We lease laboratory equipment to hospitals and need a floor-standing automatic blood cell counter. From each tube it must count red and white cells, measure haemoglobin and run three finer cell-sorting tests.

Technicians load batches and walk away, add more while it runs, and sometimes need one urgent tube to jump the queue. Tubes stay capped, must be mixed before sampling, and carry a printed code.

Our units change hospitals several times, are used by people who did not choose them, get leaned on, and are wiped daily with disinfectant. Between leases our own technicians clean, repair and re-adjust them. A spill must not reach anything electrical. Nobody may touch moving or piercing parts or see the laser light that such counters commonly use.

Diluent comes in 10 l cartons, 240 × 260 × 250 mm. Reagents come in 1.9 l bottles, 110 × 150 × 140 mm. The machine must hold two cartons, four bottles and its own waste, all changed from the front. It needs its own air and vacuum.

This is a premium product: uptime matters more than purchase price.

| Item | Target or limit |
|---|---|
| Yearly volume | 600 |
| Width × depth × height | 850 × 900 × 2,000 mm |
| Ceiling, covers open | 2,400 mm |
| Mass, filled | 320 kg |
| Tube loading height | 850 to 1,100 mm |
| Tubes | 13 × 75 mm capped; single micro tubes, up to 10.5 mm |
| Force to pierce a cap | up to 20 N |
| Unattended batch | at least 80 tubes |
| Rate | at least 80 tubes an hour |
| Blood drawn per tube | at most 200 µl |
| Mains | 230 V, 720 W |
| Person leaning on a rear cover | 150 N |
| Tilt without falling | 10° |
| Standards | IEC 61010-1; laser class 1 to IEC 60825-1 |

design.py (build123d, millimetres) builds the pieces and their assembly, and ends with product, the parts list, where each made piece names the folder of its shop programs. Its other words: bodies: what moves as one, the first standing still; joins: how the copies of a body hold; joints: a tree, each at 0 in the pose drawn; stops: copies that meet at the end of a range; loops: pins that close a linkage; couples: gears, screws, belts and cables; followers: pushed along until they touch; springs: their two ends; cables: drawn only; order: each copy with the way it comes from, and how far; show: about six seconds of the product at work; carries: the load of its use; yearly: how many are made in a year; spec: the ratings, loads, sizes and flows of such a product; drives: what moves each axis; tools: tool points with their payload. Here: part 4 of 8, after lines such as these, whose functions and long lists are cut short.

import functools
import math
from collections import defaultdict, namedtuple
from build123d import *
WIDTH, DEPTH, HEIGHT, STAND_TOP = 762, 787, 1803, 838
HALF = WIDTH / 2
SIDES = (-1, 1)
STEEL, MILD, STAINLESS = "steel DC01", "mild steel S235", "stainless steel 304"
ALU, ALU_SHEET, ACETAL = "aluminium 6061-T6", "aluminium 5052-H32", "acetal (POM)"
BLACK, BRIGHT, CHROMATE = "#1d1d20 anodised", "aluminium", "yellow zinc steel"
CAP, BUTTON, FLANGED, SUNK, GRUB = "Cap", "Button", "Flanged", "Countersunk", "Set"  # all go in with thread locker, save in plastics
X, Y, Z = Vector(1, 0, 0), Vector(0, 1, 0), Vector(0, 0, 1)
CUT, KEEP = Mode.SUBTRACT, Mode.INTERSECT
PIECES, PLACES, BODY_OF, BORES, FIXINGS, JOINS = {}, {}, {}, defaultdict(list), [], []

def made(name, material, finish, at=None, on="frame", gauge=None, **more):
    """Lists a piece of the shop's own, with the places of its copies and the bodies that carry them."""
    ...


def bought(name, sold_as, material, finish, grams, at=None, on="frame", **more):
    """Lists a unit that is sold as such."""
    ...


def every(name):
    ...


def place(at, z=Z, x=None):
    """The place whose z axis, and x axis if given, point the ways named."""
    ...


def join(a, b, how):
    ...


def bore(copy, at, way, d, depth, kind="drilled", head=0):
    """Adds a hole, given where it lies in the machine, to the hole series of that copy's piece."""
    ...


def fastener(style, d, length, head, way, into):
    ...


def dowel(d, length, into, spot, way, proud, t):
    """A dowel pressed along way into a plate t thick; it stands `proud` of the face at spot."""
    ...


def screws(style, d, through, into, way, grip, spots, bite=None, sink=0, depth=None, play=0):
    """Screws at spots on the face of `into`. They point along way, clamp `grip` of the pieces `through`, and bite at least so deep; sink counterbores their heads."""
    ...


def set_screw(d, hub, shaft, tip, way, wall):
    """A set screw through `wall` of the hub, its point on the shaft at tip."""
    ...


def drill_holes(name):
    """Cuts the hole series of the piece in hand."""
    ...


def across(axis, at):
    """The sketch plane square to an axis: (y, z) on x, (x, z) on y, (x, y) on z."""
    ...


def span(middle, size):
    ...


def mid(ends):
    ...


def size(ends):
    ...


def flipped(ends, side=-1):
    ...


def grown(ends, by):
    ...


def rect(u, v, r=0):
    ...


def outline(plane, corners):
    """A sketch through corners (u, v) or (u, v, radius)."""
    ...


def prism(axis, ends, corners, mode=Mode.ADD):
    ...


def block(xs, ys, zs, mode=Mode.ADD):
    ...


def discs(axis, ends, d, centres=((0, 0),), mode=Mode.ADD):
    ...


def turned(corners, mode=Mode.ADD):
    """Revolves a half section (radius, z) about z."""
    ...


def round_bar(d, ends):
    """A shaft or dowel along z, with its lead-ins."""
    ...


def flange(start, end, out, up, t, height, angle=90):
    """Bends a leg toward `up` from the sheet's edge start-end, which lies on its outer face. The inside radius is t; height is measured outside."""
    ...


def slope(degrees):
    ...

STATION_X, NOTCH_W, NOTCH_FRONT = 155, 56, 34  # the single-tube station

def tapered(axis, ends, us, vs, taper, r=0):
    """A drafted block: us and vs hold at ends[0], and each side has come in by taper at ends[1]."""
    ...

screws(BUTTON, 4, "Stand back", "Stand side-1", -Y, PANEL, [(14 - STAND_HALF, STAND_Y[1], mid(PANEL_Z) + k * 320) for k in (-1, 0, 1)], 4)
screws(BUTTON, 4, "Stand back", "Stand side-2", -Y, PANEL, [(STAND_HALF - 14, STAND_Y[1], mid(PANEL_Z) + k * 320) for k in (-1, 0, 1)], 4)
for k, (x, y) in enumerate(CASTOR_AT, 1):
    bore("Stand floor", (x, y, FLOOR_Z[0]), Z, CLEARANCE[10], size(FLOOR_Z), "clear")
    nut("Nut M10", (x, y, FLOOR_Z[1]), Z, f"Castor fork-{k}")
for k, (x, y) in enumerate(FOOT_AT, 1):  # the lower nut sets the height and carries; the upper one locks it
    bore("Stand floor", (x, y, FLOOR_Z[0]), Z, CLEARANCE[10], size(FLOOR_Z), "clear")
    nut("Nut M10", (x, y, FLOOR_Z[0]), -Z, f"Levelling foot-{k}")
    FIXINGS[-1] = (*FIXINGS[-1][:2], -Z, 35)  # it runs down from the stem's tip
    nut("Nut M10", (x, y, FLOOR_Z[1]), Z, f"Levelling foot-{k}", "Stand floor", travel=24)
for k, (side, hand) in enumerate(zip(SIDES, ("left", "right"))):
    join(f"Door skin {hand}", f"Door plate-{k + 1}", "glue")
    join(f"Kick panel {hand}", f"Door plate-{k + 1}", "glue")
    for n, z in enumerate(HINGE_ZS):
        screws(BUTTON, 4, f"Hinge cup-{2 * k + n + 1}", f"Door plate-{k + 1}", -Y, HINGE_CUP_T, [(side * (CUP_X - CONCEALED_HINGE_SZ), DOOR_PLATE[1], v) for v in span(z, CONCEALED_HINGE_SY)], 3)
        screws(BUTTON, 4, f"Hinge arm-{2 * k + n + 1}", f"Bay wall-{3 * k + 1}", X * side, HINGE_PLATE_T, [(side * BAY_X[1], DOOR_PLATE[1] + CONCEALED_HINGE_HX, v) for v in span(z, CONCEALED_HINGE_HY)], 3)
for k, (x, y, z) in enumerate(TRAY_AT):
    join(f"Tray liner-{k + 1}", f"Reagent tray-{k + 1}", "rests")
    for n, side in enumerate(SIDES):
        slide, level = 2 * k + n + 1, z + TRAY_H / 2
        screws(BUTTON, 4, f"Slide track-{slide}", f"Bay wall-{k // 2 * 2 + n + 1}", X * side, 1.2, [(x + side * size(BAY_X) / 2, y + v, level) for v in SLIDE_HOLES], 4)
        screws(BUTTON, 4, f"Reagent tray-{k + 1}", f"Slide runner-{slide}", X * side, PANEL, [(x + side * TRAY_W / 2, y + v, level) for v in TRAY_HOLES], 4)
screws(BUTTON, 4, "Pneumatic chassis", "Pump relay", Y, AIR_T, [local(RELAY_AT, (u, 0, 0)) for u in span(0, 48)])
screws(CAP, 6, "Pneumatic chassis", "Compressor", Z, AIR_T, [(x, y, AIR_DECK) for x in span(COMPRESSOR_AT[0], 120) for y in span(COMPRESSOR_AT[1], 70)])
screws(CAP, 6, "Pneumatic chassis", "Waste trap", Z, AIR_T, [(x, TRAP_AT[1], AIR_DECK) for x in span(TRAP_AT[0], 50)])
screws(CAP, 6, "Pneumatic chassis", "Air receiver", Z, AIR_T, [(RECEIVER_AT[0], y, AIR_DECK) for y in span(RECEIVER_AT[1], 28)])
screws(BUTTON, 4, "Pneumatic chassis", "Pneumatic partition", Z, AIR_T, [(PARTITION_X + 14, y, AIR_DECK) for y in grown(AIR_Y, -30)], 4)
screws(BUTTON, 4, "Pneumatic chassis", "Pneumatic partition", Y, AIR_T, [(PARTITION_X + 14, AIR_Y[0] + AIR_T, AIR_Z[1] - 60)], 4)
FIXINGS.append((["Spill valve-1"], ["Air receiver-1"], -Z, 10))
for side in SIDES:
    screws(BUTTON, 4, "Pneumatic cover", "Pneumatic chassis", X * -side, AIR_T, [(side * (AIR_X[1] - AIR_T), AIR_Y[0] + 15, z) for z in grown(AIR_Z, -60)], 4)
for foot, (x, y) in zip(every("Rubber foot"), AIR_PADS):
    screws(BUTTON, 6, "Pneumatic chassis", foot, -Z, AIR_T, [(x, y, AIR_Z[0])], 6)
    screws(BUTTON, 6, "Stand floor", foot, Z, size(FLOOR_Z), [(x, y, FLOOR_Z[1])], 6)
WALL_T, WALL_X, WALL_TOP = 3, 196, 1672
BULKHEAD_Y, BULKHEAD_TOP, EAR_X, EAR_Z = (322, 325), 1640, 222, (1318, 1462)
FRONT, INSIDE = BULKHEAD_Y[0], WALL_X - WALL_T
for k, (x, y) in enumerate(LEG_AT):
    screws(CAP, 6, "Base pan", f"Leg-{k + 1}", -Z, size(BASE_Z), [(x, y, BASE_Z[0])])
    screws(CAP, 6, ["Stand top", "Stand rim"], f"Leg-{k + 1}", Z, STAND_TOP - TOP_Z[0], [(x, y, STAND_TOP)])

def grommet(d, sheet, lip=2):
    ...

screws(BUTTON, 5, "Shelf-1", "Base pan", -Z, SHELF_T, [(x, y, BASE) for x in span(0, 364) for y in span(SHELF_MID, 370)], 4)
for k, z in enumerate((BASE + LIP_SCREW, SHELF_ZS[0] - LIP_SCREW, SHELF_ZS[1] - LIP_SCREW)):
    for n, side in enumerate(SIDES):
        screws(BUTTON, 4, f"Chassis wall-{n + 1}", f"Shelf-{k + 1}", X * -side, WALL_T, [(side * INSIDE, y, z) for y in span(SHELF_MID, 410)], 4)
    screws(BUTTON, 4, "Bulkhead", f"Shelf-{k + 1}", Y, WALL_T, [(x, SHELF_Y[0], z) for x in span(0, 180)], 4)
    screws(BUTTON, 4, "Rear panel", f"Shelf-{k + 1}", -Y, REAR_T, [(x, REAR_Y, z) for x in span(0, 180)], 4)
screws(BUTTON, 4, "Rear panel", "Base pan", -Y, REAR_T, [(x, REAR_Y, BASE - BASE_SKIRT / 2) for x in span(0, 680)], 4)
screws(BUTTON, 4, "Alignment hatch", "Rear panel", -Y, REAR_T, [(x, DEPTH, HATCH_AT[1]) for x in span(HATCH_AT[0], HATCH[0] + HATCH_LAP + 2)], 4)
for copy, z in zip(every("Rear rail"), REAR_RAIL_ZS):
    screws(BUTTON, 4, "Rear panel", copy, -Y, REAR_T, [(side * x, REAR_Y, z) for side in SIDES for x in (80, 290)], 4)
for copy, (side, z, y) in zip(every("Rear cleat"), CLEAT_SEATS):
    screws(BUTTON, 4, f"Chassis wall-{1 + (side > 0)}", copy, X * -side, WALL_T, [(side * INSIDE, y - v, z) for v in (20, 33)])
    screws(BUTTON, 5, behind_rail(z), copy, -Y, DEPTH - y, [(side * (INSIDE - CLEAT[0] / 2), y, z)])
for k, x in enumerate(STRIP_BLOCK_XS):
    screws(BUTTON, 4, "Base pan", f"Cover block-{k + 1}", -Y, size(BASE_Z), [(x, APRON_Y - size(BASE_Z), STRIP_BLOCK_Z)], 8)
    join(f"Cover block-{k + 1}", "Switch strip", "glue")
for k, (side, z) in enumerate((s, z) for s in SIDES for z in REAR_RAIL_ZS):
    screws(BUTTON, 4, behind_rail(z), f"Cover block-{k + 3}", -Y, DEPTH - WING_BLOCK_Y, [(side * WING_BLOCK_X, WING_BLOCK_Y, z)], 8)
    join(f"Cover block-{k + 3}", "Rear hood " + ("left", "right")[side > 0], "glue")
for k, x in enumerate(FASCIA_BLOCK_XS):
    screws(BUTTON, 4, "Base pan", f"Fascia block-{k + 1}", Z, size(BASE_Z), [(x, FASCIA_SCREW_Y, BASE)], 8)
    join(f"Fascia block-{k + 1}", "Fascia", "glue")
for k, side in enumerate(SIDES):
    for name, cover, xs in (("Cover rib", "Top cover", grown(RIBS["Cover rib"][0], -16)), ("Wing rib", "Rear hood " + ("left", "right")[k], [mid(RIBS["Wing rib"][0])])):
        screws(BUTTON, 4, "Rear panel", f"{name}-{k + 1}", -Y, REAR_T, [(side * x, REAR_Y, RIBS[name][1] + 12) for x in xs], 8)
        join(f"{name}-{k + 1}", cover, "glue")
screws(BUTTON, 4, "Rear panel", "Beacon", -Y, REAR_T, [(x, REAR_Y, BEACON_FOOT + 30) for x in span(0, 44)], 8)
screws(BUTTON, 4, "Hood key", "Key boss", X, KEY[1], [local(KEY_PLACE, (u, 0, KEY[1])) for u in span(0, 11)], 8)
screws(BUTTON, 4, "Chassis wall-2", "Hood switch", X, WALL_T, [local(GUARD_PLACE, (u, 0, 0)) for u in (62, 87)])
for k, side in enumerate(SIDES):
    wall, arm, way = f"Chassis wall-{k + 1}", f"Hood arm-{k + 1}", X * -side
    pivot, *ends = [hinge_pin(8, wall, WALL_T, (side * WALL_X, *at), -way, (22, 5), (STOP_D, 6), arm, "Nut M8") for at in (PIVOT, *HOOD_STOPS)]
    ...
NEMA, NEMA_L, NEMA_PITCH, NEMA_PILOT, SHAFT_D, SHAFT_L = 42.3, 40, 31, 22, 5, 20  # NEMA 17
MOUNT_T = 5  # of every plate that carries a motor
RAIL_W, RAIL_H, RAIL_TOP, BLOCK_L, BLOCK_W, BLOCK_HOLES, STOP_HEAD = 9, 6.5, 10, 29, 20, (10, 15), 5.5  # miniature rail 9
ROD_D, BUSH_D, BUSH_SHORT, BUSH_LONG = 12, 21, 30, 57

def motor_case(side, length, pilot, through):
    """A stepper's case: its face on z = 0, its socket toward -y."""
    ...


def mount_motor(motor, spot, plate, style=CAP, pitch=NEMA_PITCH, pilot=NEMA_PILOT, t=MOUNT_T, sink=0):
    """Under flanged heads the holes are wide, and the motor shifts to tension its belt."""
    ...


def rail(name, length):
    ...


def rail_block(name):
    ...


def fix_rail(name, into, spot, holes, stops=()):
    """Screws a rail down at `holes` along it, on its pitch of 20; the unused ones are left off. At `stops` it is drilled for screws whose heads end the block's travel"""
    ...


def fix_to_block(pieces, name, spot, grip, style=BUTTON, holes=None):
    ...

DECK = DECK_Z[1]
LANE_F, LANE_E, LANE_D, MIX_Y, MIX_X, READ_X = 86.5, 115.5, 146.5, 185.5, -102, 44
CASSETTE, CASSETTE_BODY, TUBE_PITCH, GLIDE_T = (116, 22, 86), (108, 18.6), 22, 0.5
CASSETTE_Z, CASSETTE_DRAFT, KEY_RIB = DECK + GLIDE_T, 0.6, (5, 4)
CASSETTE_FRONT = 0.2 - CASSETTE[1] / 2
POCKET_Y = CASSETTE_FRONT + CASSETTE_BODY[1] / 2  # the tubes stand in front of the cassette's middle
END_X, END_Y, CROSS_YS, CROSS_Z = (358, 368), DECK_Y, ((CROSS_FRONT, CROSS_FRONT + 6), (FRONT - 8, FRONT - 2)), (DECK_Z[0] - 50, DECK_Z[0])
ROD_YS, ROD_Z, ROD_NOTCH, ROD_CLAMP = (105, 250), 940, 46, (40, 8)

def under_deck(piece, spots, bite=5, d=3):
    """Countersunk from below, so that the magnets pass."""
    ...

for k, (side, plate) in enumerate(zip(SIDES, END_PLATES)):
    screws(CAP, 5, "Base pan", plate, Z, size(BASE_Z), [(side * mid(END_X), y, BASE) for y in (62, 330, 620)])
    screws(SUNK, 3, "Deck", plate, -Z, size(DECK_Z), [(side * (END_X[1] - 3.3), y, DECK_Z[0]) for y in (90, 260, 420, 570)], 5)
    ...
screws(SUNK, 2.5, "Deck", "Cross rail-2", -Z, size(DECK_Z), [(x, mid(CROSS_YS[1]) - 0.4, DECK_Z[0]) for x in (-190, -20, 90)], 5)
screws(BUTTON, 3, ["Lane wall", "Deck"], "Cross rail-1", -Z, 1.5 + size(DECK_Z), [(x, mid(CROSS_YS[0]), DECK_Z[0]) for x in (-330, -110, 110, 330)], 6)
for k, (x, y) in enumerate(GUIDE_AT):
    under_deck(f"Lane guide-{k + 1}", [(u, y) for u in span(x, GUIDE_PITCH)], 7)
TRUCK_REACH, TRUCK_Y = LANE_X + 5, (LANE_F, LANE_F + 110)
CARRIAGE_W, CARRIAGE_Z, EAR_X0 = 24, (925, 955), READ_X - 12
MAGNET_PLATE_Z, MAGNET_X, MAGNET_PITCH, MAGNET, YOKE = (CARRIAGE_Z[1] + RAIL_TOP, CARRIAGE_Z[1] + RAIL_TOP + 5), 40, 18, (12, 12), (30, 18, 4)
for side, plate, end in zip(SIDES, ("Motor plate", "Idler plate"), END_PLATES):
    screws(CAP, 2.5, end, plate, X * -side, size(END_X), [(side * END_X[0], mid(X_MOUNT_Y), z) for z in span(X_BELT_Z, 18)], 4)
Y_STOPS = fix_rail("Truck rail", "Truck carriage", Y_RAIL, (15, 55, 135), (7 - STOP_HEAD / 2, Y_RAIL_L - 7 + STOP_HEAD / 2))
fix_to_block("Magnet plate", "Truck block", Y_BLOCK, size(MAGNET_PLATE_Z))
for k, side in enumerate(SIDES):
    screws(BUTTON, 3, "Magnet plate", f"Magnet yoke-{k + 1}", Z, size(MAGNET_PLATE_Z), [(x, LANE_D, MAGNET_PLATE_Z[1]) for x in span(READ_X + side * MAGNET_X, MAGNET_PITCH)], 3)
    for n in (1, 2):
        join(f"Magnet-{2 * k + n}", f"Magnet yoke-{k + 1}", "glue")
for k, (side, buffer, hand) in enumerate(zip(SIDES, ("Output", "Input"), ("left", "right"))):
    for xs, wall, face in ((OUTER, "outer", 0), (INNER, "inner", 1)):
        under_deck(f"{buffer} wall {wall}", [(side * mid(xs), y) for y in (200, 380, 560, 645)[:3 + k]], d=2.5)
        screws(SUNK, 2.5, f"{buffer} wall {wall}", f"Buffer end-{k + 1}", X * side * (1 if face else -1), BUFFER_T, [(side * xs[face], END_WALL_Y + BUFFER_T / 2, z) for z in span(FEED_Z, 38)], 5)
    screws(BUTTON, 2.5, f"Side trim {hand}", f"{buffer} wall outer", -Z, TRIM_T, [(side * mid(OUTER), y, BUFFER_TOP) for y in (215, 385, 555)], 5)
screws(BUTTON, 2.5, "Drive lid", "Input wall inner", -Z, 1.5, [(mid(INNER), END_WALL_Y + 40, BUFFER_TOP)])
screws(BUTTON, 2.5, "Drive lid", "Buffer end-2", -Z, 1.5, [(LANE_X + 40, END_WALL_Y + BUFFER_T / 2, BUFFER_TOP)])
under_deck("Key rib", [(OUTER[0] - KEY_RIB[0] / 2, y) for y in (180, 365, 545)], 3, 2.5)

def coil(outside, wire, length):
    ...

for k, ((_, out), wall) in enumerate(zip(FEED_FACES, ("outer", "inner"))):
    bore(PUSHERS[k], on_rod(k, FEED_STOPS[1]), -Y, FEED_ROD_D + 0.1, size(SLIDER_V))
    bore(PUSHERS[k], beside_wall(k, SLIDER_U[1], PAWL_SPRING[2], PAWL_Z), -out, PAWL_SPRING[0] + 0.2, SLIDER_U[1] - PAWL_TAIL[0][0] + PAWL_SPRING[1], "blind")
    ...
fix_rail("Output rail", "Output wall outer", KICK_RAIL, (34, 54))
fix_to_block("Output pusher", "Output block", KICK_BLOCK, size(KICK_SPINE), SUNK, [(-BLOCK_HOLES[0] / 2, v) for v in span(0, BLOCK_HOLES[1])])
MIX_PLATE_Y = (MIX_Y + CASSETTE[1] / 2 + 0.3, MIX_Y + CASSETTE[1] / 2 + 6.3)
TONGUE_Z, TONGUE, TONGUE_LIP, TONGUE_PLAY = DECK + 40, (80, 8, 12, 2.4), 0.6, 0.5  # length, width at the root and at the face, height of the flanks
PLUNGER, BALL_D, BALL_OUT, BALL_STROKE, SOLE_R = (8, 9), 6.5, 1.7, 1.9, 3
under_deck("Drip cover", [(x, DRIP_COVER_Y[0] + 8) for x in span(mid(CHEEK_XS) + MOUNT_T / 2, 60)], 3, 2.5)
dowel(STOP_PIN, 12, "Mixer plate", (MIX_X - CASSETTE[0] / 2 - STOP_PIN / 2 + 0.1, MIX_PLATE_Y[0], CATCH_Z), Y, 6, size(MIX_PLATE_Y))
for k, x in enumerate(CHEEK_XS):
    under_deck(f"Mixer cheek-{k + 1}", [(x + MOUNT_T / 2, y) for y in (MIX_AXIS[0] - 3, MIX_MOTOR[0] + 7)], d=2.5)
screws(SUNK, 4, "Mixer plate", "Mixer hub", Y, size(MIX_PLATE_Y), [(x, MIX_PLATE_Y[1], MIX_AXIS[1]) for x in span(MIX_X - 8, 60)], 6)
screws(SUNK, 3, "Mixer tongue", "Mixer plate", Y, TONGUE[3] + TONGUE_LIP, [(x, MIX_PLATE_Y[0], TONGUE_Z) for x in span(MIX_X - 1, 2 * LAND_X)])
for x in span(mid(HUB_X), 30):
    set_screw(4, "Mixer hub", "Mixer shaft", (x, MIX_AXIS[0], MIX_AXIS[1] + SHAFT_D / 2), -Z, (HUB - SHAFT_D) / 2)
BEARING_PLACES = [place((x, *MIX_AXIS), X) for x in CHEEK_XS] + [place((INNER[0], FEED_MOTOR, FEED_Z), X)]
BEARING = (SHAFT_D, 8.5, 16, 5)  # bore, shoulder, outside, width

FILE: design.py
for k, (seat, shaft) in enumerate((("Mixer cheek-1", "Mixer shaft"), ("Mixer cheek-2", "Mixer shaft"), ("Input wall inner", "Cross shaft"))):
    bore(seat, BEARING_PLACES[k].position, X, BEARING[2], MOUNT_T, "reamed")
    join(f"Bearing outer ring-{k + 1}", seat, "press")
    join(f"Bearing inner ring-{k + 1}", shaft, "glue")  # retaining compound, as the shafts are h6 stock

# ---------------------------------------------------------------- cassettes

CASSETTE_WALL, CASSETTE_SOLE, WINDOW, FIN_T, INSERT = 1.6, 18, (8, 28, 75), 1.8, (24, 6, 10)
CASSETTE_RIM, SEAT, GRIPPER_T, GRIPPER_HOLE = 1.1, (9, 6, 26.5), 1.5, 11.5  # a 13 x 75 tube stands on the seat's ring, its cap just over the gripper
CASSETTE_AT, CASSETTES = [Pos(MIX_X, MIX_Y, CASSETTE_Z), Pos(READ_X, LANE_D, CASSETTE_Z)], ("mixer cassette", "cassette")
LABEL_W, REBATE = 12, (CASSETTE[0] / 2 - KEY_RIB[0] - 0.5, KEY_RIB[1] + 1)  # the reader sees each label through a slot in the back; the sole's right end steps over the key rib
POCKET_XS = [k * TUBE_PITCH for k in range(-2, 3)]


CASSETTE_TOP = CASSETTE[2] - GRIPPER_T
body_at = lambda z, by=0: [grown(ends, -by - slope(CASSETTE_DRAFT) * (z - CASSETTE_SOLE)) for ends in (span(0, CASSETTE_BODY[0]), span(POCKET_Y, CASSETTE_BODY[1]))]


def cassette_parts():
    """The cassette's outside, and what the mould's steel leaves out of it: pockets and label slots, the hollow and rebate of the sole, windows and the tongue's groove."""
    (length, depth, _), high, t, lean = CASSETTE, CASSETTE_TOP, CASSETTE_WALL, slope(CASSETTE_DRAFT)
    front, back, floor = -depth / 2, CASSETTE_FRONT + CASSETTE_BODY[1], CASSETTE_SOLE + t
    outside = [tapered("z", (0, floor), span(0, length), span(0, depth), lean * floor, SOLE_R), tapered("z", (CASSETTE_SOLE, high), *[grown(v, -0.05) for v in body_at(CASSETTE_SOLE)], lean * (high - CASSETTE_SOLE), 2)]
    for x in POCKET_XS[1:]:
        u = x - TUBE_PITCH / 2
        outside.append(loft([outline(across("z", z), rect(span(u, w), (back - 1.2, y))) for z, w, y in ((CASSETTE_SOLE, FIN_T + 0.5, depth / 2 - 0.2), (54, FIN_T - 0.3, depth / 2 - 0.6))], mode=Mode.PRIVATE))
    (left, right), ys = body_at(high, CASSETTE_RIM)
    with BuildPart(mode=Mode.PRIVATE) as seat:
        turned([(SEAT[1] / 2 - 0.2, floor), (SEAT[0] / 2 + 0.2, floor), (SEAT[0] / 2, SEAT[2]), (SEAT[1] / 2, SEAT[2])])
    mouths = [span(x, TUBE_PITCH - CASSETTE_RIM) for x in POCKET_XS]
    pockets = [tapered("z", (high, floor), (max(a, left), min(b, right)), ys, lean * (high - floor), 1.6) - seat.part.moved(Pos(x, POCKET_Y, 0)) for x, (a, b) in zip(POCKET_XS, mouths)]
    pockets += [tapered("z", (high, WINDOW[1]), span(x, LABEL_W), (back - 4, back + 1), lean * (high - WINDOW[1])) for x in POCKET_XS]
    hollow = tapered("z", (0, CASSETTE_SOLE), span(0, length - 2 * t), span(0, depth - 2 * t), lean * CASSETTE_SOLE, 1.5)
    hollow += tapered("z", (0, REBATE[1]), (REBATE[0], length), span(0, 2 * depth), lean * REBATE[1])
    windows = [tapered("y", (front - 1, front + 4), span(x, WINDOW[0]), WINDOW[1:], 0.2, 3) for x in POCKET_XS]
    (_, root, face, deep), z, y = TONGUE, TONGUE_Z - CASSETTE_Z, MIX_PLATE_Y[0] - MIX_Y
    upper = [(y + 1, root / 2), (y, root / 2), (y - deep, face / 2), (back + 0.1, face / 2)]
    groove = extrude(outline(across("x", -length), [(u, z + side * (v + TONGUE_PLAY)) for side in SIDES for u, v in upper[::side]]), amount=2 * length, dir=X, mode=Mode.PRIVATE)
    return outside, pockets, hollow, windows, groove


@made("Cassette", "ABS", "#e8d9d2 plastic", CASSETTE_AT, CASSETTES)
def make_cassette():
    outside, pockets, hollow, windows, groove = cassette_parts()
    with BuildPart() as cassette:
        add(outside)
        add([*pockets, hollow, *windows, groove], mode=CUT)
    return cassette.part


@made("Tube gripper", "rubber NBR", "#e8d9d2 rubber", [at * Pos(0, 0, CASSETTE_TOP) for at in CASSETTE_AT], CASSETTES)
def make_tube_gripper():
    """Centres the tubes under the probe, and keeps them in while the mixer tips them over."""
    with BuildPart() as gripper:
        prism("z", (0, GRIPPER_T), rect(*body_at(CASSETTE_TOP), 1.3))
        discs("z", (0, GRIPPER_T), GRIPPER_HOLE, [(x, POCKET_Y) for x in POCKET_XS], CUT)
    return gripper.part


@made("Cassette insert", "stainless steel 430", "stainless steel", [at * Pos(s * MAGNET_X, 0, CASSETTE_SOLE) for at in CASSETTE_AT for s in SIDES], [c for c in CASSETTES for s in SIDES])
def make_cassette_insert():
    """Closes the flux of one pair of magnets. The maker's is 440C"""
    w, t, slot = INSERT
    with BuildPart() as insert:
        prism("y", span(0, t), rect(span(0, w), (0.1 - CASSETTE_SOLE, 0)))
        prism("y", span(0, t), rect(span(0, slot), (-2 * CASSETTE_SOLE, -7), 3), CUT)
    return insert.part


@bought("Cassette glide", "self-adhesive PTFE glide tape 22 x 0.5, cut to length", "PTFE", "white plastic", 2.6, CASSETTE_AT, CASSETTES)
def make_cassette_glide():
    """Keeps the steel inserts off the deck"""
    (left, _), (front, back) = span(0, CASSETTE[0]), span(0, CASSETTE[1])
    with BuildPart() as glide:
        prism("z", (-GLIDE_T, 0), [(left, front, SOLE_R), (REBATE[0], front), (REBATE[0], back), (left, back, SOLE_R)])
    return glide.part


for k in range(4):
    join(f"Cassette insert-{k + 1}", f"Cassette-{k // 2 + 1}", "glue")
for k in (1, 2):
    join(f"Tube gripper-{k}", f"Cassette-{k}", "glue")
    join(f"Cassette glide-{k}", f"Cassette-{k}", "glue")
LABEL_READER, READER_Y, READER_EYES, READER_EYE_D = (100, 42, 112), 293, [(x, 62) for x in span(0, 46)], 30


@bought("Label reader", "camera code reader with its own lamp, 1D and 2D, field 120 x 80 at 125, RS-485, 12 V 4 W, sealed to IP65", "PC", "black plastic", 310, [Pos(READ_X, READER_Y, DECK)])
def make_label_reader():
    """It stands behind the read station, and sees the five labels through the cassette's back."""
    w, deep, high = LABEL_READER
    with BuildPart() as reader:
        prism("y", span(0, deep), [(-w / 2, 0), (w / 2, 0), (w / 2, high, 4), (-w / 2, high, 4)])
        discs("y", (-deep / 2, 2 - deep / 2), READER_EYE_D, READER_EYES, CUT)
        drill_holes("Label reader")
    return reader.part


under_deck("Label reader", [(x, READER_Y) for x in span(READ_X, 70)])

# ---------------------------------------------------------------- light curtain

# Its beams cross the whole bay between the lanes and the probe's line, and its two bars fill the shield's side openings behind them: a hand from either buffer or from the doorway breaks one.
# Stripper and probe go down only while all are clear, and stop within 1 mm. Cassettes and the holder cross them, and the mixer swings, only while the probe is home in its foot.
CURTAIN, CURTAIN_X, CURTAIN_Y, CURTAIN_Z, CURTAIN_POST = (16, 24), 223, 184, (1027, 1109), (11, 33)  # the bar's section; its outer rear edge; the post's foot, from that edge inward
CURTAIN_BEAMS, LIGHT_CURTAIN = [10 * k - 35 for k in range(8)], "reflex light curtain, type 2, 8 beams at 10 mm, range 0.6 m, 8 ms, self-testing, 12 V 60 mA, sealed to IP65"
CURTAIN_PLACES = [place((s * CURTAIN_X, CURTAIN_Y, mid(CURTAIN_Z)), -Y, X * -s) for s in SIDES]


def curtain_bar(name):
    w, deep = CURTAIN
    with BuildPart() as bar:
        prism("y", span(0, size(CURTAIN_Z)), rect((0, w), (0, deep), 1))
        discs("x", (w - 0.5, w), 5, [(v, deep - 4) for v in CURTAIN_BEAMS], CUT)
        drill_holes(name)
    return bar.part


@bought("Curtain mirror", "retro-reflector bar 16 x 24 x 82", "aluminium", BLACK, 45, CURTAIN_PLACES[:1])
def make_curtain_mirror():
    return curtain_bar("Curtain mirror")


@bought("Light curtain", LIGHT_CURTAIN, "aluminium", BLACK, 60, CURTAIN_PLACES[1:])
def make_light_curtain():
    return curtain_bar("Light curtain")


@made("Curtain post", ALU, BLACK, [place((s * CURTAIN_X, CURTAIN_Y + MOUNT_T / 2, 0), Z, X * -s) for s in SIDES])
def make_curtain_post():
    (near, far), (low, top) = CURTAIN_POST, CURTAIN_Z
    with BuildPart() as post:
        prism("y", span(0, MOUNT_T), [(near, DECK), (far, DECK), (far, low - 14, 6), (CURTAIN[0], low + 14, 6), (CURTAIN[0], top, 3), (0, top, 3), (0, low, 3), (near, low, 3)])
        drill_holes("Curtain post")
    return post.part


CURTAIN_BARS = ("Curtain mirror", "Light curtain")
for post, bar, side in zip(every("Curtain post"), CURTAIN_BARS, SIDES):
    under_deck(post, [(side * (CURTAIN_X - u), CURTAIN_Y + MOUNT_T / 2) for u in grown(CURTAIN_POST, -4)], d=2.5)
    screws(BUTTON, 3, post, bar, -Y, MOUNT_T, [(side * (CURTAIN_X - CURTAIN[0] / 2), CURTAIN_Y, z) for z in grown(CURTAIN_Z, -12)])


# ================================================================ probe unit

PROBE_X, PROBE_Y, TRAVERSE, STRIP_STROKE, PROBE_STROKE = 95, MIX_Y + POCKET_Y, (-156, 187), 80, 120
BRACKET_X, GANTRY_YS, GANTRY_Z, GANTRY_ARM = (212, 220), (159, 277), 1342, 28
SLIDE_X, SHELF_HALF, LIFT_T, LIFT_LEG = (PROBE_X - 36, PROBE_X - 20), 20, 8, 5
SCREW_Y, MAST_Y, MAST_W, LEAD, LEAD_D = 211, (246, 258), 12, 4, 6
LEG_Y = (MAST_Y[0] - RAIL_TOP - LIFT_LEG, MAST_Y[0] - RAIL_TOP)
NEMA14, NEMA14_L, NEMA14_PITCH = 35.2, 34, 26
FOOT_Z, FOOT_PLATE_Z, PLATE_T, FOOT_PLATE_W, HEAD_PLATE_W, CAP_EYE_Y = 1112, (1146, 1154), 8, 22, 20, PROBE_Y - 12.5
LIFT_ZS = (FOOT_PLATE_Z[1] + PROBE_STROKE, GANTRY_Z - 12)  # undersides of the probe's bracket and of the carriage's
MAST_Z = (FOOT_PLATE_Z[1], LIFT_ZS[1] + LIFT_T + NEMA14_L + STRIP_STROKE)
BLOCK_RISE, NEEDLE_D, NEEDLE_Z = 22, 2, (FOOT_Z + 6, LIFT_ZS[0] + LIFT_T + 14)
PINION_TEETH, PINION_AT, PINION_Z, RACK_X, TRAVERSE_PLATE_Z = 16, (mid(SLIDE_X), 298), (1361, 1373), (-202, 180), (1375, 1375 + MOUNT_T)
Z_RAIL = place((PROBE_X, MAST_Y[0], MAST_Z[0]), -Y, Z)
Z_BLOCKS = [place((PROBE_X, MAST_Y[0], z + BLOCK_RISE), -Y, Z) for z in LIFT_ZS]
LINEAR_STEPPER = "lead screw set: two non-captive linear steppers, NEMA 14 x 34, 1 A, 90 N, on one screw Tr6 x 4"
LIFT_MOTORS = [place((PROBE_X, SCREW_Y, z + LIFT_T), -Z, Y * -s) for z, s in zip(LIFT_ZS, SIDES)]

@made("Gantry bracket", ALU, "#c9a66b anodised", [Pos(s * mid(BRACKET_X), 0, 0) for s in SIDES])
def make_gantry_bracket():
    (low, high), nose, heel, top = span(GANTRY_Z, GANTRY_ARM), GANTRY_YS[0] - 14, FRONT - 34, EAR_Z[1] - 6
    with BuildPart() as bracket:
        prism("x", span(0, size(BRACKET_X)), [(nose, low, 3), (FRONT, low), (FRONT, top), (heel, top, 3), (heel, high, 20), (nose, high, 3)])
        drill_holes("Gantry bracket")
    return bracket.part


@made("Gantry rod", "hardened shaft steel", "chrome", [place((0, y, GANTRY_Z), X) for y in GANTRY_YS])
def make_gantry_rod():
    return round_bar(ROD_D, (-BRACKET_X[1], BRACKET_X[1]))


for k, side in enumerate(SIDES):
    screws(CAP, 4, "Bulkhead", f"Gantry bracket-{k + 1}", -Y, WALL_T, [(side * mid(BRACKET_X), FRONT, z) for z in grown(EAR_Z, -22)], 8)
    for n, y in enumerate(GANTRY_YS):
        bore(f"Gantry bracket-{k + 1}", (side * BRACKET_X[0], y, GANTRY_Z), X * side, ROD_D, size(BRACKET_X), "reamed")
        set_screw(4, f"Gantry bracket-{k + 1}", f"Gantry rod-{n + 1}", (side * mid(BRACKET_X), y, GANTRY_Z - ROD_D / 2), Z, (GANTRY_ARM - ROD_D) / 2)


@made("Probe carriage", ALU, BLACK, on="traverse")
def make_probe_carriage():
    (low, high), riser = span(GANTRY_Z, 32), (232, 268)
    with BuildPart() as carriage:
        prism("x", SLIDE_X, [(GANTRY_YS[0] - 15, low, 6), (GANTRY_YS[1] + 15, low, 6), (GANTRY_YS[1] + 15, high, 6), (riser[1], high, 3), (riser[1], TRAVERSE_PLATE_Z[0]),
                             (riser[0], TRAVERSE_PLATE_Z[0]), (riser[0] - 20, high, 8), (GANTRY_YS[0] - 15, high, 6)])
        drill_holes("Probe carriage")
    return carriage.part


@made("Traverse plate", ALU, BLACK, on="traverse")
def make_traverse_plate():
    (x, y), half = PINION_AT, NEMA / 2
    with BuildPart() as plate:
        prism("z", TRAVERSE_PLATE_Z, [(SLIDE_X[0], 234, 2), (SLIDE_X[1], 234, 2), (SLIDE_X[1], y - half - 6, 4), (x + half, y - half, 2), (x + half, y + half, 2), (x - half, y + half, 2), (x - half, y - half, 2), (SLIDE_X[0], y - half - 14, 4)])
        drill_holes("Traverse plate")
    return plate.part


screws(CAP, 4, "Traverse plate", "Probe carriage", -Z, MOUNT_T, [(mid(SLIDE_X), y, TRAVERSE_PLATE_Z[0]) for y in (241, 258)], 7)
TRAVERSE_MOTOR_AT = place((*PINION_AT, TRAVERSE_PLATE_Z[1]), -Z, -X)
BUSH_SEATS = [("Truck carriage", READ_X - CARRIAGE_W / 2, CARRIAGE_W, y, ROD_Z) for y in ROD_YS] + [("Probe carriage", SLIDE_X[0], size(SLIDE_X), y, GANTRY_Z) for y in GANTRY_YS]
LONG_BUSH_X = (READ_X - BUSH_LONG / 2, PROBE_X - 44)


def bush(length):
    with BuildPart() as sleeve:
        turned([(ROD_D / 2 + 0.02, 0), (BUSH_D / 2 - 0.5, 0), (BUSH_D / 2 - 0.012, 0.5), (BUSH_D / 2 - 0.012, length - 0.5), (BUSH_D / 2 - 0.5, length), (ROD_D / 2 + 0.02, length)])
    return sleeve.part


@bought("Long ball bush", "linear ball bush 12 x 21 x 57, long, 657 N", "bearing steel", "ground steel", 80, [place((LONG_BUSH_X[0], ROD_YS[0], ROD_Z), X), place((LONG_BUSH_X[1], GANTRY_YS[1], GANTRY_Z), X)], ("carriage", "traverse"))
def make_long_ball_bush():
    return bush(BUSH_LONG)


@bought("Ball bush", "linear ball bush 12 x 21 x 30, standard, 410 N", "bearing steel", "ground steel", 42, [place((READ_X - BUSH_SHORT / 2, ROD_YS[1], ROD_Z), X), place((mid(SLIDE_X) - BUSH_SHORT / 2, GANTRY_YS[0], GANTRY_Z), X)], ("carriage", "traverse"))
def make_ball_bush():
    return bush(BUSH_SHORT)


for (carriage, x, wide, y, z), sleeve in zip(BUSH_SEATS, ("Long ball bush-1", "Ball bush-1", "Ball bush-2", "Long ball bush-2")):
    bore(carriage, (x, y, z), X, BUSH_D, wide, "reamed")
    join(sleeve, carriage, "glue")  # retaining compound
TRUCK_BUFFER, GANTRY_BUFFER = END_X[0] - TRUCK_REACH - BUSH_LONG / 2, 12


def end_stop(length):
    with BuildPart() as ring:
        turned(rect((ROD_D / 2 - 0.15, 10), (0, length)))
    return ring.part


@bought("Truck stop", "rubber rod buffer 12 x 20 x 27.5", "rubber", "black rubber", 7, [place((s * END_X[0], ROD_YS[0], ROD_Z), X * -s) for s in SIDES])
def make_truck_stop():
    return end_stop(TRUCK_BUFFER)


@bought("Gantry stop", "rubber rod buffer 12 x 20 x 12", "rubber", "black rubber", 3, [place((s * BRACKET_X[0], GANTRY_YS[1], GANTRY_Z), X * -s) for s in SIDES])
def make_gantry_stop():
    return end_stop(GANTRY_BUFFER)


for k in (1, 2):
    join(f"Truck stop-{k}", "Truck rod-1", "press")
    join(f"Gantry stop-{k}", "Gantry rod-2", "press")
RACK_SET, PRESSURE, BACKLASH = "rack set module 1, 15 x 15 x 382, with pinion of 16 teeth", math.radians(20), 0.12
RACK_BAR, RACK_LINE = 15, PINION_AT[1] + PINION_TEETH / 2
RACK_Z, RACK_BACK = (PINION_Z[1] - RACK_BAR, PINION_Z[1]), RACK_LINE - 1 + RACK_BAR


@bought("Pinion", RACK_SET, "steel C45", "blackened steel", 17, [place((*PINION_AT, PINION_Z[0]), Z, -X)], "traverse shaft")
def make_pinion():
    pitch = PINION_TEETH / 2
    base, involute = pitch * math.cos(PRESSURE), lambda a: math.tan(a) - a
    half = lambda r: (math.pi / 2 - BACKLASH) / PINION_TEETH + involute(PRESSURE) - involute(math.acos(min(base / r, 1)))
    flank = [(r, half(r)) for r in (pitch - 1.25, base, pitch - 0.2, pitch + 0.2, pitch + 0.6, pitch + 1)]
    tooth = [(r, -a) for r, a in flank] + flank[::-1]
    with BuildPart() as pinion:
        prism("z", (0, size(PINION_Z)), [(r * math.cos(a + k * math.tau / PINION_TEETH), r * math.sin(a + k * math.tau / PINION_TEETH)) for k in range(PINION_TEETH) for r, a in tooth])
        with BuildSketch() as seat:
            Circle(SHAFT_D / 2 - 0.01)
            with Locations((2.5, 0)):
                Rectangle(1, SHAFT_D, mode=CUT)
        extrude(seat.sketch, amount=size(PINION_Z), mode=CUT)
    return pinion.part


@bought("Rack", RACK_SET, "steel C45", "blackened steel", 620)
def make_rack():
    line, lean = RACK_LINE, math.tan(PRESSURE)
    gaps = [x for k in range(-120, 120) if RACK_X[0] + 2 < (x := PINION_AT[0] + k * math.pi) < RACK_X[1] - 2]
    teeth = [(x + s * (math.pi / 4 - deep * lean), line + deep) for x in gaps for s, deep in ((-1, -1), (-1, 1.25), (1, 1.25), (1, -1))]
    with BuildPart() as rack:
        prism("z", RACK_Z, [(RACK_X[0], line - 1), *teeth, (RACK_X[1], line - 1), (RACK_X[1], RACK_BACK), (RACK_X[0], RACK_BACK)])
        drill_holes("Rack")
    return rack.part


@made("Rack shim", STEEL, "zinc steel")
def make_rack_shim():
    """Brings the rack's pitch line out to the pinion's."""
    with BuildPart() as shim:
        block(RACK_X, (RACK_BACK, FRONT), RACK_Z)
        drill_holes("Rack shim")
    return shim.part


screws(CAP, 4, ["Bulkhead", "Rack shim"], "Rack", -Y, BULKHEAD_Y[1] - RACK_BACK, [(x, RACK_BACK, mid(RACK_Z)) for x in (-160, 0, 160)], 7)


LIFT_BRACKETS = ("Probe bracket", "Lift bracket")


def lift_bracket(name):
    top = BLOCK_RISE + 10
    with BuildPart() as bracket:
        prism("x", (-SHELF_HALF, SHELF_HALF), [(PROBE_Y - 7, 0), (LEG_Y[1], 0), (LEG_Y[1], top), (LEG_Y[0], top), (LEG_Y[0], LIFT_T, 1), (PROBE_Y - 7, LIFT_T)])
        drill_holes(name)
    return bracket.part


@made("Probe bracket", "aluminium 6063-T6", BLACK, [Pos(PROBE_X, 0, LIFT_ZS[0])], "probe")
def make_probe_bracket():
    return lift_bracket("Probe bracket")


@made("Lift bracket", "aluminium 6063-T6", BLACK, [Pos(PROBE_X, 0, LIFT_ZS[1])], "traverse")
def make_lift_bracket():
    return lift_bracket("Lift bracket")


@bought("Lift motor", LINEAR_STEPPER, "laminated steel", "black paint", 170, LIFT_MOTORS, ("probe", "traverse"))
def make_lift_motor():
    with BuildPart() as case:
        add(motor_case(NEMA14, NEMA14_L, NEMA_PILOT, 12))
        drill_holes("Lift motor")
    return case.part


@bought("Lift rotor", LINEAR_STEPPER, "brass", "brass", 24, LIFT_MOTORS, ("probe rotor", "stripper rotor"))
def make_lift_rotor():
    with BuildPart() as nut:
        turned(rect((LEAD_D / 2 + 0.03, 6), (1 - NEMA14_L, 1)))
    return nut.part


@bought("Lead screw", LINEAR_STEPPER, "stainless steel 304", "rolled steel", 62, [Pos(PROBE_X, SCREW_Y, FOOT_PLATE_Z[0])], "stripper")
def make_lead_screw():
    with BuildPart() as screw:
        discs("z", (0, size(MAST_Z) + 2 * PLATE_T), LEAD_D)
    return screw.part


@made("Mast", ALU, BRIGHT, on="stripper")
def make_mast():
    with BuildPart() as mast:
        block(span(PROBE_X, MAST_W), MAST_Y, MAST_Z)
        drill_holes("Mast")
    return mast.part


@made("Foot plate", ALU, BRIGHT, on="stripper")
def make_foot_plate():
    with BuildPart() as plate:
        prism("z", FOOT_PLATE_Z, rect(span(PROBE_X, FOOT_PLATE_W), (CAP_EYE_Y - 5.5, MAST_Y[1] + 1), 4))
        drill_holes("Foot plate")
    return plate.part


@made("Head plate", ALU, BRIGHT, on="stripper")
def make_head_plate():
    with BuildPart() as plate:
        prism("z", (MAST_Z[1], MAST_Z[1] + PLATE_T), rect(span(PROBE_X, HEAD_PLATE_W), (SCREW_Y - 10, MAST_Y[1] + 1), 4))
        drill_holes("Head plate")
    return plate.part


Z_GUIDE = "profile rail miniature 9 with two carriages, 296 long"


@bought("Mast rail", Z_GUIDE, "bearing steel", "ground steel", 112, [Z_RAIL], "stripper")
def make_mast_rail():
    return rail("Mast rail", size(MAST_Z) - 2)


@bought("Mast block", Z_GUIDE, "bearing steel", "ground steel", 16, Z_BLOCKS, ("probe", "traverse"))
def make_mast_block():
    return rail_block("Mast block")


FOOT_H, FOOT_STEM, FOOT_GIVE, FOOT_WASHER, FOOT_SPRING = 20, 9.9, 4, (30, 10.5, 2.5), (13, 1)  # the spring's diameter and wire
FOOT_SIDE = [(0, 0), (9, 0), (9, FOOT_H), (FOOT_STEM / 2, FOOT_H), (FOOT_STEM / 2, FOOT_PLATE_Z[1] - FOOT_Z), (0, FOOT_PLATE_Z[1] - FOOT_Z)]
WASH_ZS, WASH_BORE, FOOT_FLAT, NEEDLE_HUB, NEEDLE_BORE, MAST_EYE_Z = (15, 10), 2.6, 7.5, (5, 5.5), 0.5, GANTRY_Z + 4
FOOT_SPRING_AT = Pos(PROBE_X, PROBE_Y, FOOT_Z + FOOT_H + FOOT_WASHER[2])
FOOT_SPRING_L = FOOT_PLATE_Z[0] - FOOT_SPRING_AT.position.Z


@made("Stripper foot", ACETAL, "white plastic", [Pos(PROBE_X, PROBE_Y, FOOT_Z)], "foot")
def make_stripper_foot():
    """Holds the cap down, and washes the probe: 0.4 ml/s of diluent comes in at the upper port and runs down the needle.
    The vacuum at the lower one could draw five times that; it takes the rest as air through the mouth, so that no drop leaves."""
    with BuildPart() as foot:
        turned(FOOT_SIDE)
        for side in SIDES:
            block(flipped((FOOT_FLAT, 10), side), span(0, 20), (5, FOOT_PLATE_Z[1] - FOOT_Z), CUT)
        drill_holes("Stripper foot")
    return foot.part


@bought("Foot washer", "large washer ISO 7093 for M10, 10.5 x 30 x 2.5", "steel", "zinc steel", 12, [Pos(PROBE_X, PROBE_Y, FOOT_Z + FOOT_H)], "foot")
def make_foot_washer():
    """The spring's seat, and the flag for the cap sensor."""
    with BuildPart() as washer:
        turned(rect((FOOT_WASHER[1] / 2, FOOT_WASHER[0] / 2), (0, FOOT_WASHER[2])))
    return washer.part


@made("Foot spring", STAINLESS, "stainless steel", [FOOT_SPRING_AT], "foot")
def make_foot_spring():
    """The stripper comes down until a cap has pressed the foot in by 3 mm, with 11 N. The probe's depth counts from there, and it stays home if that is not at a tube's height."""
    return coil(*FOOT_SPRING, FOOT_SPRING_L)


@bought("Probe", "piercing needle 2 x 178 with hub 5, side port, bore 0.5", "stainless steel 316", "stainless steel", 3.6, [Pos(PROBE_X, PROBE_Y, NEEDLE_Z[0])], "probe")
def make_probe():
    """The hub's shoulder takes the piercing force into the bracket."""
    seat = LIFT_ZS[0] - NEEDLE_Z[0]
    with BuildPart() as needle:
        turned([(0, 0), (NEEDLE_D / 2, 4), (NEEDLE_D / 2, size(NEEDLE_Z)), (NEEDLE_BORE / 2, size(NEEDLE_Z)), (NEEDLE_BORE / 2, 5), (0, 5)])
        turned(rect((0.5, NEEDLE_HUB[0] / 2 - 0.02), (seat + 0.2, seat + NEEDLE_HUB[1])))
        discs("x", (0, 2), 0.4, [(0, 6)], CUT)
    return needle.part


bore("Stripper foot", (PROBE_X, PROBE_Y, FOOT_Z), Z, NEEDLE_D + 0.2, FOOT_PLATE_Z[1] - FOOT_Z)
bore("Stripper foot", (PROBE_X, PROBE_Y, FOOT_Z), Z, WASH_BORE, WASH_ZS[0], "blind")
bore("Foot plate", (PROBE_X, PROBE_Y, FOOT_PLATE_Z[0]), Z, 10, PLATE_T, "reamed")
KEEPER_AT = Vector(PROBE_X + FOOT_PLATE_W / 2, PROBE_Y, mid(FOOT_PLATE_Z))  # a screw's tip in a wider pocket of the stem ends the foot's travel both ways
FOOT_KEEPER = fastener(CAP, 3, 8, KEEPER_AT, -X, "Foot plate")
FIXINGS.append(([FOOT_KEEPER], ["Foot plate-1", "Stripper foot-1"], -X, 8))
bore("Foot plate", KEEPER_AT, -X, 3, FOOT_PLATE_W / 2 - 3, "tapped", head=-1)
bore("Stripper foot", (PROBE_X + FOOT_STEM / 2, PROBE_Y, KEEPER_AT.Z - FOOT_GIVE / 2), -X, 3 + FOOT_GIVE, 2.3, "counterbored")
for plate, face, way, width in (("Foot plate", MAST_Z[0], Z, FOOT_PLATE_W), ("Head plate", MAST_Z[1], -Z, HEAD_PLATE_W)):
    screws(CAP, 5, plate, "Mast", way, PLATE_T, [(PROBE_X, mid(MAST_Y), face)], 8)
    bore(plate, (PROBE_X, SCREW_Y, face), -way, LEAD_D, PLATE_T, "reamed")
    set_screw(4, plate, "Lead screw", (PROBE_X + LEAD_D / 2, SCREW_Y, face - way.Z * PLATE_T / 2), -X, (width - LEAD_D) / 2)
BLOCK_ENDS = (LIFT_ZS[0] + BLOCK_RISE + BLOCK_L / 2 + STOP_HEAD / 2, LIFT_ZS[1] + BLOCK_RISE - BLOCK_L / 2 - STOP_HEAD / 2)
Z_STOPS = fix_rail("Mast rail", "Mast", Z_RAIL, (25, 105, 225, 285), [z - MAST_Z[0] for z in BLOCK_ENDS])
for k, (spot, motor) in enumerate(zip(Z_BLOCKS, LIFT_MOTORS)):
    fix_to_block(LIFT_BRACKETS[k], f"Mast block-{k + 1}", spot, LIFT_LEG)
    mount_motor(f"Lift motor-{k + 1}", motor, LIFT_BRACKETS[k], CAP, NEMA14_PITCH, t=4.5, sink=LIFT_T - 4.5)
screws(CAP, 4, "Probe carriage", "Lift bracket", X, size(SLIDE_X) - 2, [(SLIDE_X[1], y, LIFT_ZS[1] + LIFT_T / 2) for y in (PROBE_Y + 5, SCREW_Y)], sink=2, depth=11)
for y in (PROBE_Y - 3, LEG_Y[1] - 4):  # two dowels keep the needle upright, within 0.2 at the cap
    dowel(3, 10, "Probe carriage", (SLIDE_X[1], y, LIFT_ZS[1] + LIFT_T / 2), -X, 5, size(SLIDE_X))
    bore("Lift bracket", (SLIDE_X[1], y, LIFT_ZS[1] + LIFT_T / 2), X, 3, 7, "reamed")
bore("Probe bracket", (PROBE_X, PROBE_Y, LIFT_ZS[0]), Z, *NEEDLE_HUB, "counterbored")
bore("Probe bracket", (PROBE_X, PROBE_Y, LIFT_ZS[0]), Z, NEEDLE_D + 0.2, LIFT_T)
set_screw(3, "Probe bracket", "Probe", (PROBE_X, PROBE_Y + 0.02 - NEEDLE_HUB[0] / 2, LIFT_ZS[0] + 3), Y, 7.02 - NEEDLE_HUB[0] / 2)
bore("Mast", (PROBE_X - MAST_W / 2, mid(MAST_Y), MAST_EYE_Z), X, 6, MAST_W)  # the stripper's sensor looks through it at home

# The blood line rolls in a flat loop on the lower shelf. The other leads and hoses run in a chain on the upper one, under the chambers.
LOOP_ZS, LOOP_HALF, LOOP_FRONT, LOOP_T, LOOP_LIP, LOOP_TAB, LOOP_TAB_XS = (1310, 1455), 186, 266, 1, 6, (22, 38), (-170, -8, 154)
LOOP_YS, LOOP_ANCHOR, LOOP_BEND, LOOP_HOLE, LOOP_HOLE_D = (273, 312), -15, 117, (-82, 302), 10  # its two runs, its fixed end, the middle of its bend, and its way down
CHAIN_Y, CHAIN_R, CHAIN_OUT, CHAIN_IN, CHAIN_LINK, CHAIN_END = 294, 28, (27, 15), (20, 10.5), 20, 8
CHAIN_FIXED, CHAIN_MOVING, CHAIN_BEND = -100, 43, 97  # its two mouths, and the middle of its bend
CHAIN_Z = LOOP_ZS[1] + LOOP_T + CHAIN_OUT[1] / 2
CHAIN_TOP, CHAIN_LUG, CHAIN_POST_T, CHAIN_POST_Y = CHAIN_Z + 2 * CHAIN_R, 6, 2, (226, 248)
CHAIN_FACE = CHAIN_Y - CHAIN_OUT[0] / 2 - CHAIN_LUG
CHAIN = "cable chain 20 x 10.5 inside, bend radius 28, 17 links of 20, with end links and tie combs"


@made("Loop shelf", STAINLESS, "stainless steel", [Pos(0, 0, z) for z in LOOP_ZS])
def make_loop_shelf():
    (left, right), (front, back) = span(0, 2 * LOOP_HALF), grown((LOOP_FRONT, FRONT), -2 * LOOP_T)
    with BuildPart() as shelf:
        prism("z", (0, LOOP_T), rect((left, right), (front, back)))
        flange((left, front, 0), (right, front, 0), -Y, Z, LOOP_T, LOOP_LIP)
        for x in LOOP_TAB_XS:
            flange(*[(u, back, 0) for u in span(x, LOOP_TAB[0])], Y, Z, LOOP_T, LOOP_TAB[1])
        discs("z", (0, LOOP_T), LOOP_HOLE_D, [LOOP_HOLE], CUT)
        drill_holes("Loop shelf")
    return shelf.part


@bought("Line grommet", "open grommet 10 x 4 for 1 mm sheet", "rubber", "black rubber", 0.6, [Pos(*LOOP_HOLE, LOOP_ZS[0] + LOOP_T / 2)])
def make_line_grommet():
    return grommet(LOOP_HOLE_D, LOOP_T)


def chain_links(xs, z):
    """A straight run, with a gap between the crossbars at each link's joint."""
    block(xs, span(CHAIN_Y, CHAIN_OUT[0]), span(z, CHAIN_OUT[1]))
    block(xs, span(CHAIN_Y, CHAIN_IN[0]), span(z, CHAIN_IN[1]), CUT)
    for k in range(1, int(size(xs) // CHAIN_LINK) + 1):
        block(span(xs[0] + k * CHAIN_LINK + CHAIN_END - 4, 6), span(CHAIN_Y, CHAIN_IN[0]), span(z, CHAIN_OUT[1]), CUT)


@bought("Chain lower run", CHAIN, "PA6", "black plastic", 28)
def make_chain_lower_run():
    with BuildPart() as links:
        chain_links((CHAIN_FIXED, CHAIN_BEND), CHAIN_Z)
        block((CHAIN_FIXED, CHAIN_FIXED + CHAIN_LINK), (CHAIN_FACE - 2, CHAIN_FACE + CHAIN_LUG), span(CHAIN_Z, CHAIN_OUT[1]))
        drill_holes("Chain lower run")
    return links.part


@bought("Chain upper run", CHAIN, "PA6", "black plastic", 20, on="traverse")
def make_chain_upper_run():
    centre = (CHAIN_BEND, CHAIN_Z + CHAIN_R)
    with BuildPart() as links:
        for (w, h), mode in ((CHAIN_OUT, Mode.ADD), (CHAIN_IN, CUT)):
            with BuildSketch(across("y", CHAIN_Y)) as bend:
                with Locations(centre):
                    Circle(CHAIN_R + h / 2)
                    Circle(CHAIN_R - h / 2, mode=CUT)
            extrude(bend.sketch, amount=w / 2, both=True, mode=mode)
        prism("y", span(CHAIN_Y, CHAIN_OUT[0]), rect((CHAIN_BEND, HALF), (CHAIN_Z + CHAIN_OUT[1] / 2 + 0.3, HEIGHT)), KEEP)
        chain_links((CHAIN_MOVING, CHAIN_BEND), CHAIN_TOP)
        block((CHAIN_MOVING, CHAIN_MOVING + CHAIN_END), (CHAIN_FACE, CHAIN_FACE + CHAIN_LUG), span(CHAIN_TOP, CHAIN_OUT[1]))
        drill_holes("Chain upper run")
    return links.part


@made("Chain post", STAINLESS, "stainless steel", on="traverse")
def make_chain_post():
    """Tows the chain; the leads are tied to it on their way up."""
    (front, back), (low, top), t = CHAIN_POST_Y, span(CHAIN_TOP, 20), CHAIN_POST_T
    foot, nose, x = GANTRY_Z - 2, CHAIN_FACE - 2 * t, SLIDE_X[0]
    with BuildPart() as post:
        prism("x", (x - t, x), [(front - 4, foot, 3), (back - 6, foot, 3), (back + 8, foot + 22, 3), (back + 8, TRAVERSE_PLATE_Z[0], 3), (back, TRAVERSE_PLATE_Z[1] + 10), (back, low, 6), (nose, low), (nose, top), (front, top, 6), (front, foot + 30)])
        flange((x, nose, low), (x, nose, top), Y, -X, t, x - CHAIN_MOVING + 2)
        discs("x", (x - t, x), 4, [(y, z) for y in grown(CHAIN_POST_Y, -5) for z in (low - 20, low - 90)], CUT)
        drill_holes("Chain post")
    return post.part


for copy, z in zip(every("Loop shelf"), LOOP_ZS):
    screws(BUTTON, 3, copy, "Bulkhead", Y, LOOP_T, [(x, FRONT, z + LOOP_TAB[1] - 6) for x in LOOP_TAB_XS], WALL_T + 1, depth=WALL_T + 0.01)
screws(BUTTON, 3, "Chain post", "Probe carriage", X, CHAIN_POST_T, [(SLIDE_X[0], y, z) for y, z in ((229, GANTRY_Z + 4), (249.5, GANTRY_Z + 25))])
screws(BUTTON, 3, "Chain post", "Chain upper run", Y, CHAIN_POST_T, [(CHAIN_MOVING + CHAIN_END / 2, CHAIN_FACE, z) for z in span(CHAIN_TOP, 8)])
screws(BUTTON, 3, "Loop shelf-2", "Chain lower run", Z, LOOP_T, [(CHAIN_FIXED + u, CHAIN_FACE + 3, LOOP_ZS[1] + LOOP_T) for u in span(CHAIN_LINK / 2, 10)])

# ================================================================ single-tube station

HOLDER_Y, HOLDER, POCKETS = 52, (46, 24, 40), ((-13, 13.5), (13, 11))  # pockets: place and size, for a tube and a micro tube
TUBE_TRAVEL, BED_Z, TUBE_BLOCK_Y, TUBE_SCREW_Z = PROBE_Y - HOLDER_Y, (DECK, DECK + 6), 192, DECK + 31
TUBE_RAIL, TUBE_BLOCK = place((STATION_X, TUBE_BLOCK_Y - BLOCK_L / 2 - 7, BED_Z[1]), Z, Y), place((STATION_X, TUBE_BLOCK_Y, BED_Z[1]), Z, Y)
TUBE_RAIL_L, TUBE_ARM_Z = TUBE_TRAVEL + BLOCK_L + 14, (BED_Z[1] + RAIL_TOP, BED_Z[1] + RAIL_TOP + 3)
BED_Y = (TUBE_RAIL.position.Y - 2, TUBE_RAIL.position.Y + TUBE_RAIL_L + 3)
TUBE_MOTOR_AT, NUT_BLOCK = place((STATION_X, BED_Y[1] + MOUNT_T, TUBE_SCREW_Z), -Y, X), (24, 20, 24)  # the motor's socket faces down, away from drips
NUT_AT = place((STATION_X, TUBE_BLOCK_Y - NUT_BLOCK[1] / 2, TUBE_SCREW_Z), -Y)
SCREW_STEPPER, STATION_LEAD = "lead screw stepper motor 17 x 34, Tr8 x 8, 172 long, 1.3 A", 8
POST_Y, POST_TOP, POST_W = (HOLDER_Y + 25, HOLDER_Y + 35), 1066, 40


@made("Station bed", ALU, BLACK)
def make_station_bed():
    with BuildPart() as bed:
        block(span(STATION_X, 40), BED_Y, BED_Z)
        drill_holes("Station bed")
    return bed.part


@made("Station motor plate", ALU, BLACK)
def make_station_motor_plate():
    with BuildPart() as plate:
        block(span(STATION_X, 43), (BED_Y[1], BED_Y[1] + MOUNT_T), (DECK - 1, TUBE_SCREW_Z + 21.5))
        drill_holes("Station motor plate")
    return plate.part


@bought("Station rail", "profile rail and carriage miniature 9, 175 long", "bearing steel", "ground steel", 66, [TUBE_RAIL])
def make_station_rail():
    return rail("Station rail", TUBE_RAIL_L)


@bought("Station block", "profile rail and carriage miniature 9, 175 long", "bearing steel", "ground steel", 16, [TUBE_BLOCK], "tube holder")
def make_station_block():
    return rail_block("Station block")


@bought("Station motor", SCREW_STEPPER, "laminated steel", "black paint", 214, [TUBE_MOTOR_AT])
def make_station_motor():
    with BuildPart() as case:
        add(motor_case(NEMA, 34, NEMA_PILOT, 8))
        drill_holes("Station motor")
    return case.part


@bought("Station screw", SCREW_STEPPER, "stainless steel 304", "rolled steel", 70, [TUBE_MOTOR_AT], "station screw")
def make_station_screw():
    with BuildPart() as screw:
        discs("z", (-33, 172), 8)
    return screw.part


@bought("Station nut", SCREW_STEPPER, "brass", "brass", 14, [NUT_AT], "tube holder")
def make_station_nut():
    with BuildPart() as nut:
        turned([(4.03, 3.5), (11, 3.5), (11, 0), (5.1, 0), (5.1, -11.5), (4.03, -11.5)])
        drill_holes("Station nut")
    return nut.part


@made("Nut block", ALU, BLACK, on="tube holder")
def make_nut_block():
    with BuildPart() as piece:
        block(span(STATION_X, NUT_BLOCK[0]), span(TUBE_BLOCK_Y, NUT_BLOCK[1]), (TUBE_ARM_Z[1], TUBE_ARM_Z[1] + NUT_BLOCK[2]))
        drill_holes("Nut block")
    return piece.part


@made("Holder arm", STAINLESS, "black paint", on="tube holder")
def make_holder_arm():
    right = [(HOLDER[0] / 2, HOLDER_Y - HOLDER[1] / 2, 4), (HOLDER[0] / 2, POST_Y[1], 4), (NUT_BLOCK[0] / 2, POST_Y[1] + 25, 10), (NUT_BLOCK[0] / 2, TUBE_BLOCK_Y + NUT_BLOCK[1] / 2, 2)]
    with BuildPart() as arm:
        prism("z", TUBE_ARM_Z, [(STATION_X + c[0], *c[1:]) for c in right] + [(STATION_X - c[0], *c[1:]) for c in right[::-1]])
        drill_holes("Holder arm")
    return arm.part

@made("Tube cradle", ACETAL, "white plastic", on="tube holder")
def make_tube_cradle():
    low, top = TUBE_ARM_Z[1], TUBE_ARM_Z[1] + HOLDER[2]
    with BuildPart() as cradle:
        prism("z", (low, top), rect(span(STATION_X, HOLDER[0]), span(HOLDER_Y, HOLDER[1]), 4))
        for x, _ in POCKETS:
            prism("z", (top - 3, top), rect(span(STATION_X + x, 16), span(HOLDER_Y, 18), 3.2), CUT)
        drill_holes("Tube cradle")
    return cradle.part


DIVIDER_W, DIVIDER_T, DIVIDER_REACH, DIVIDER_SCREW_ZS = 7, 1, 12, (14, 21)  # its screws, over the arm
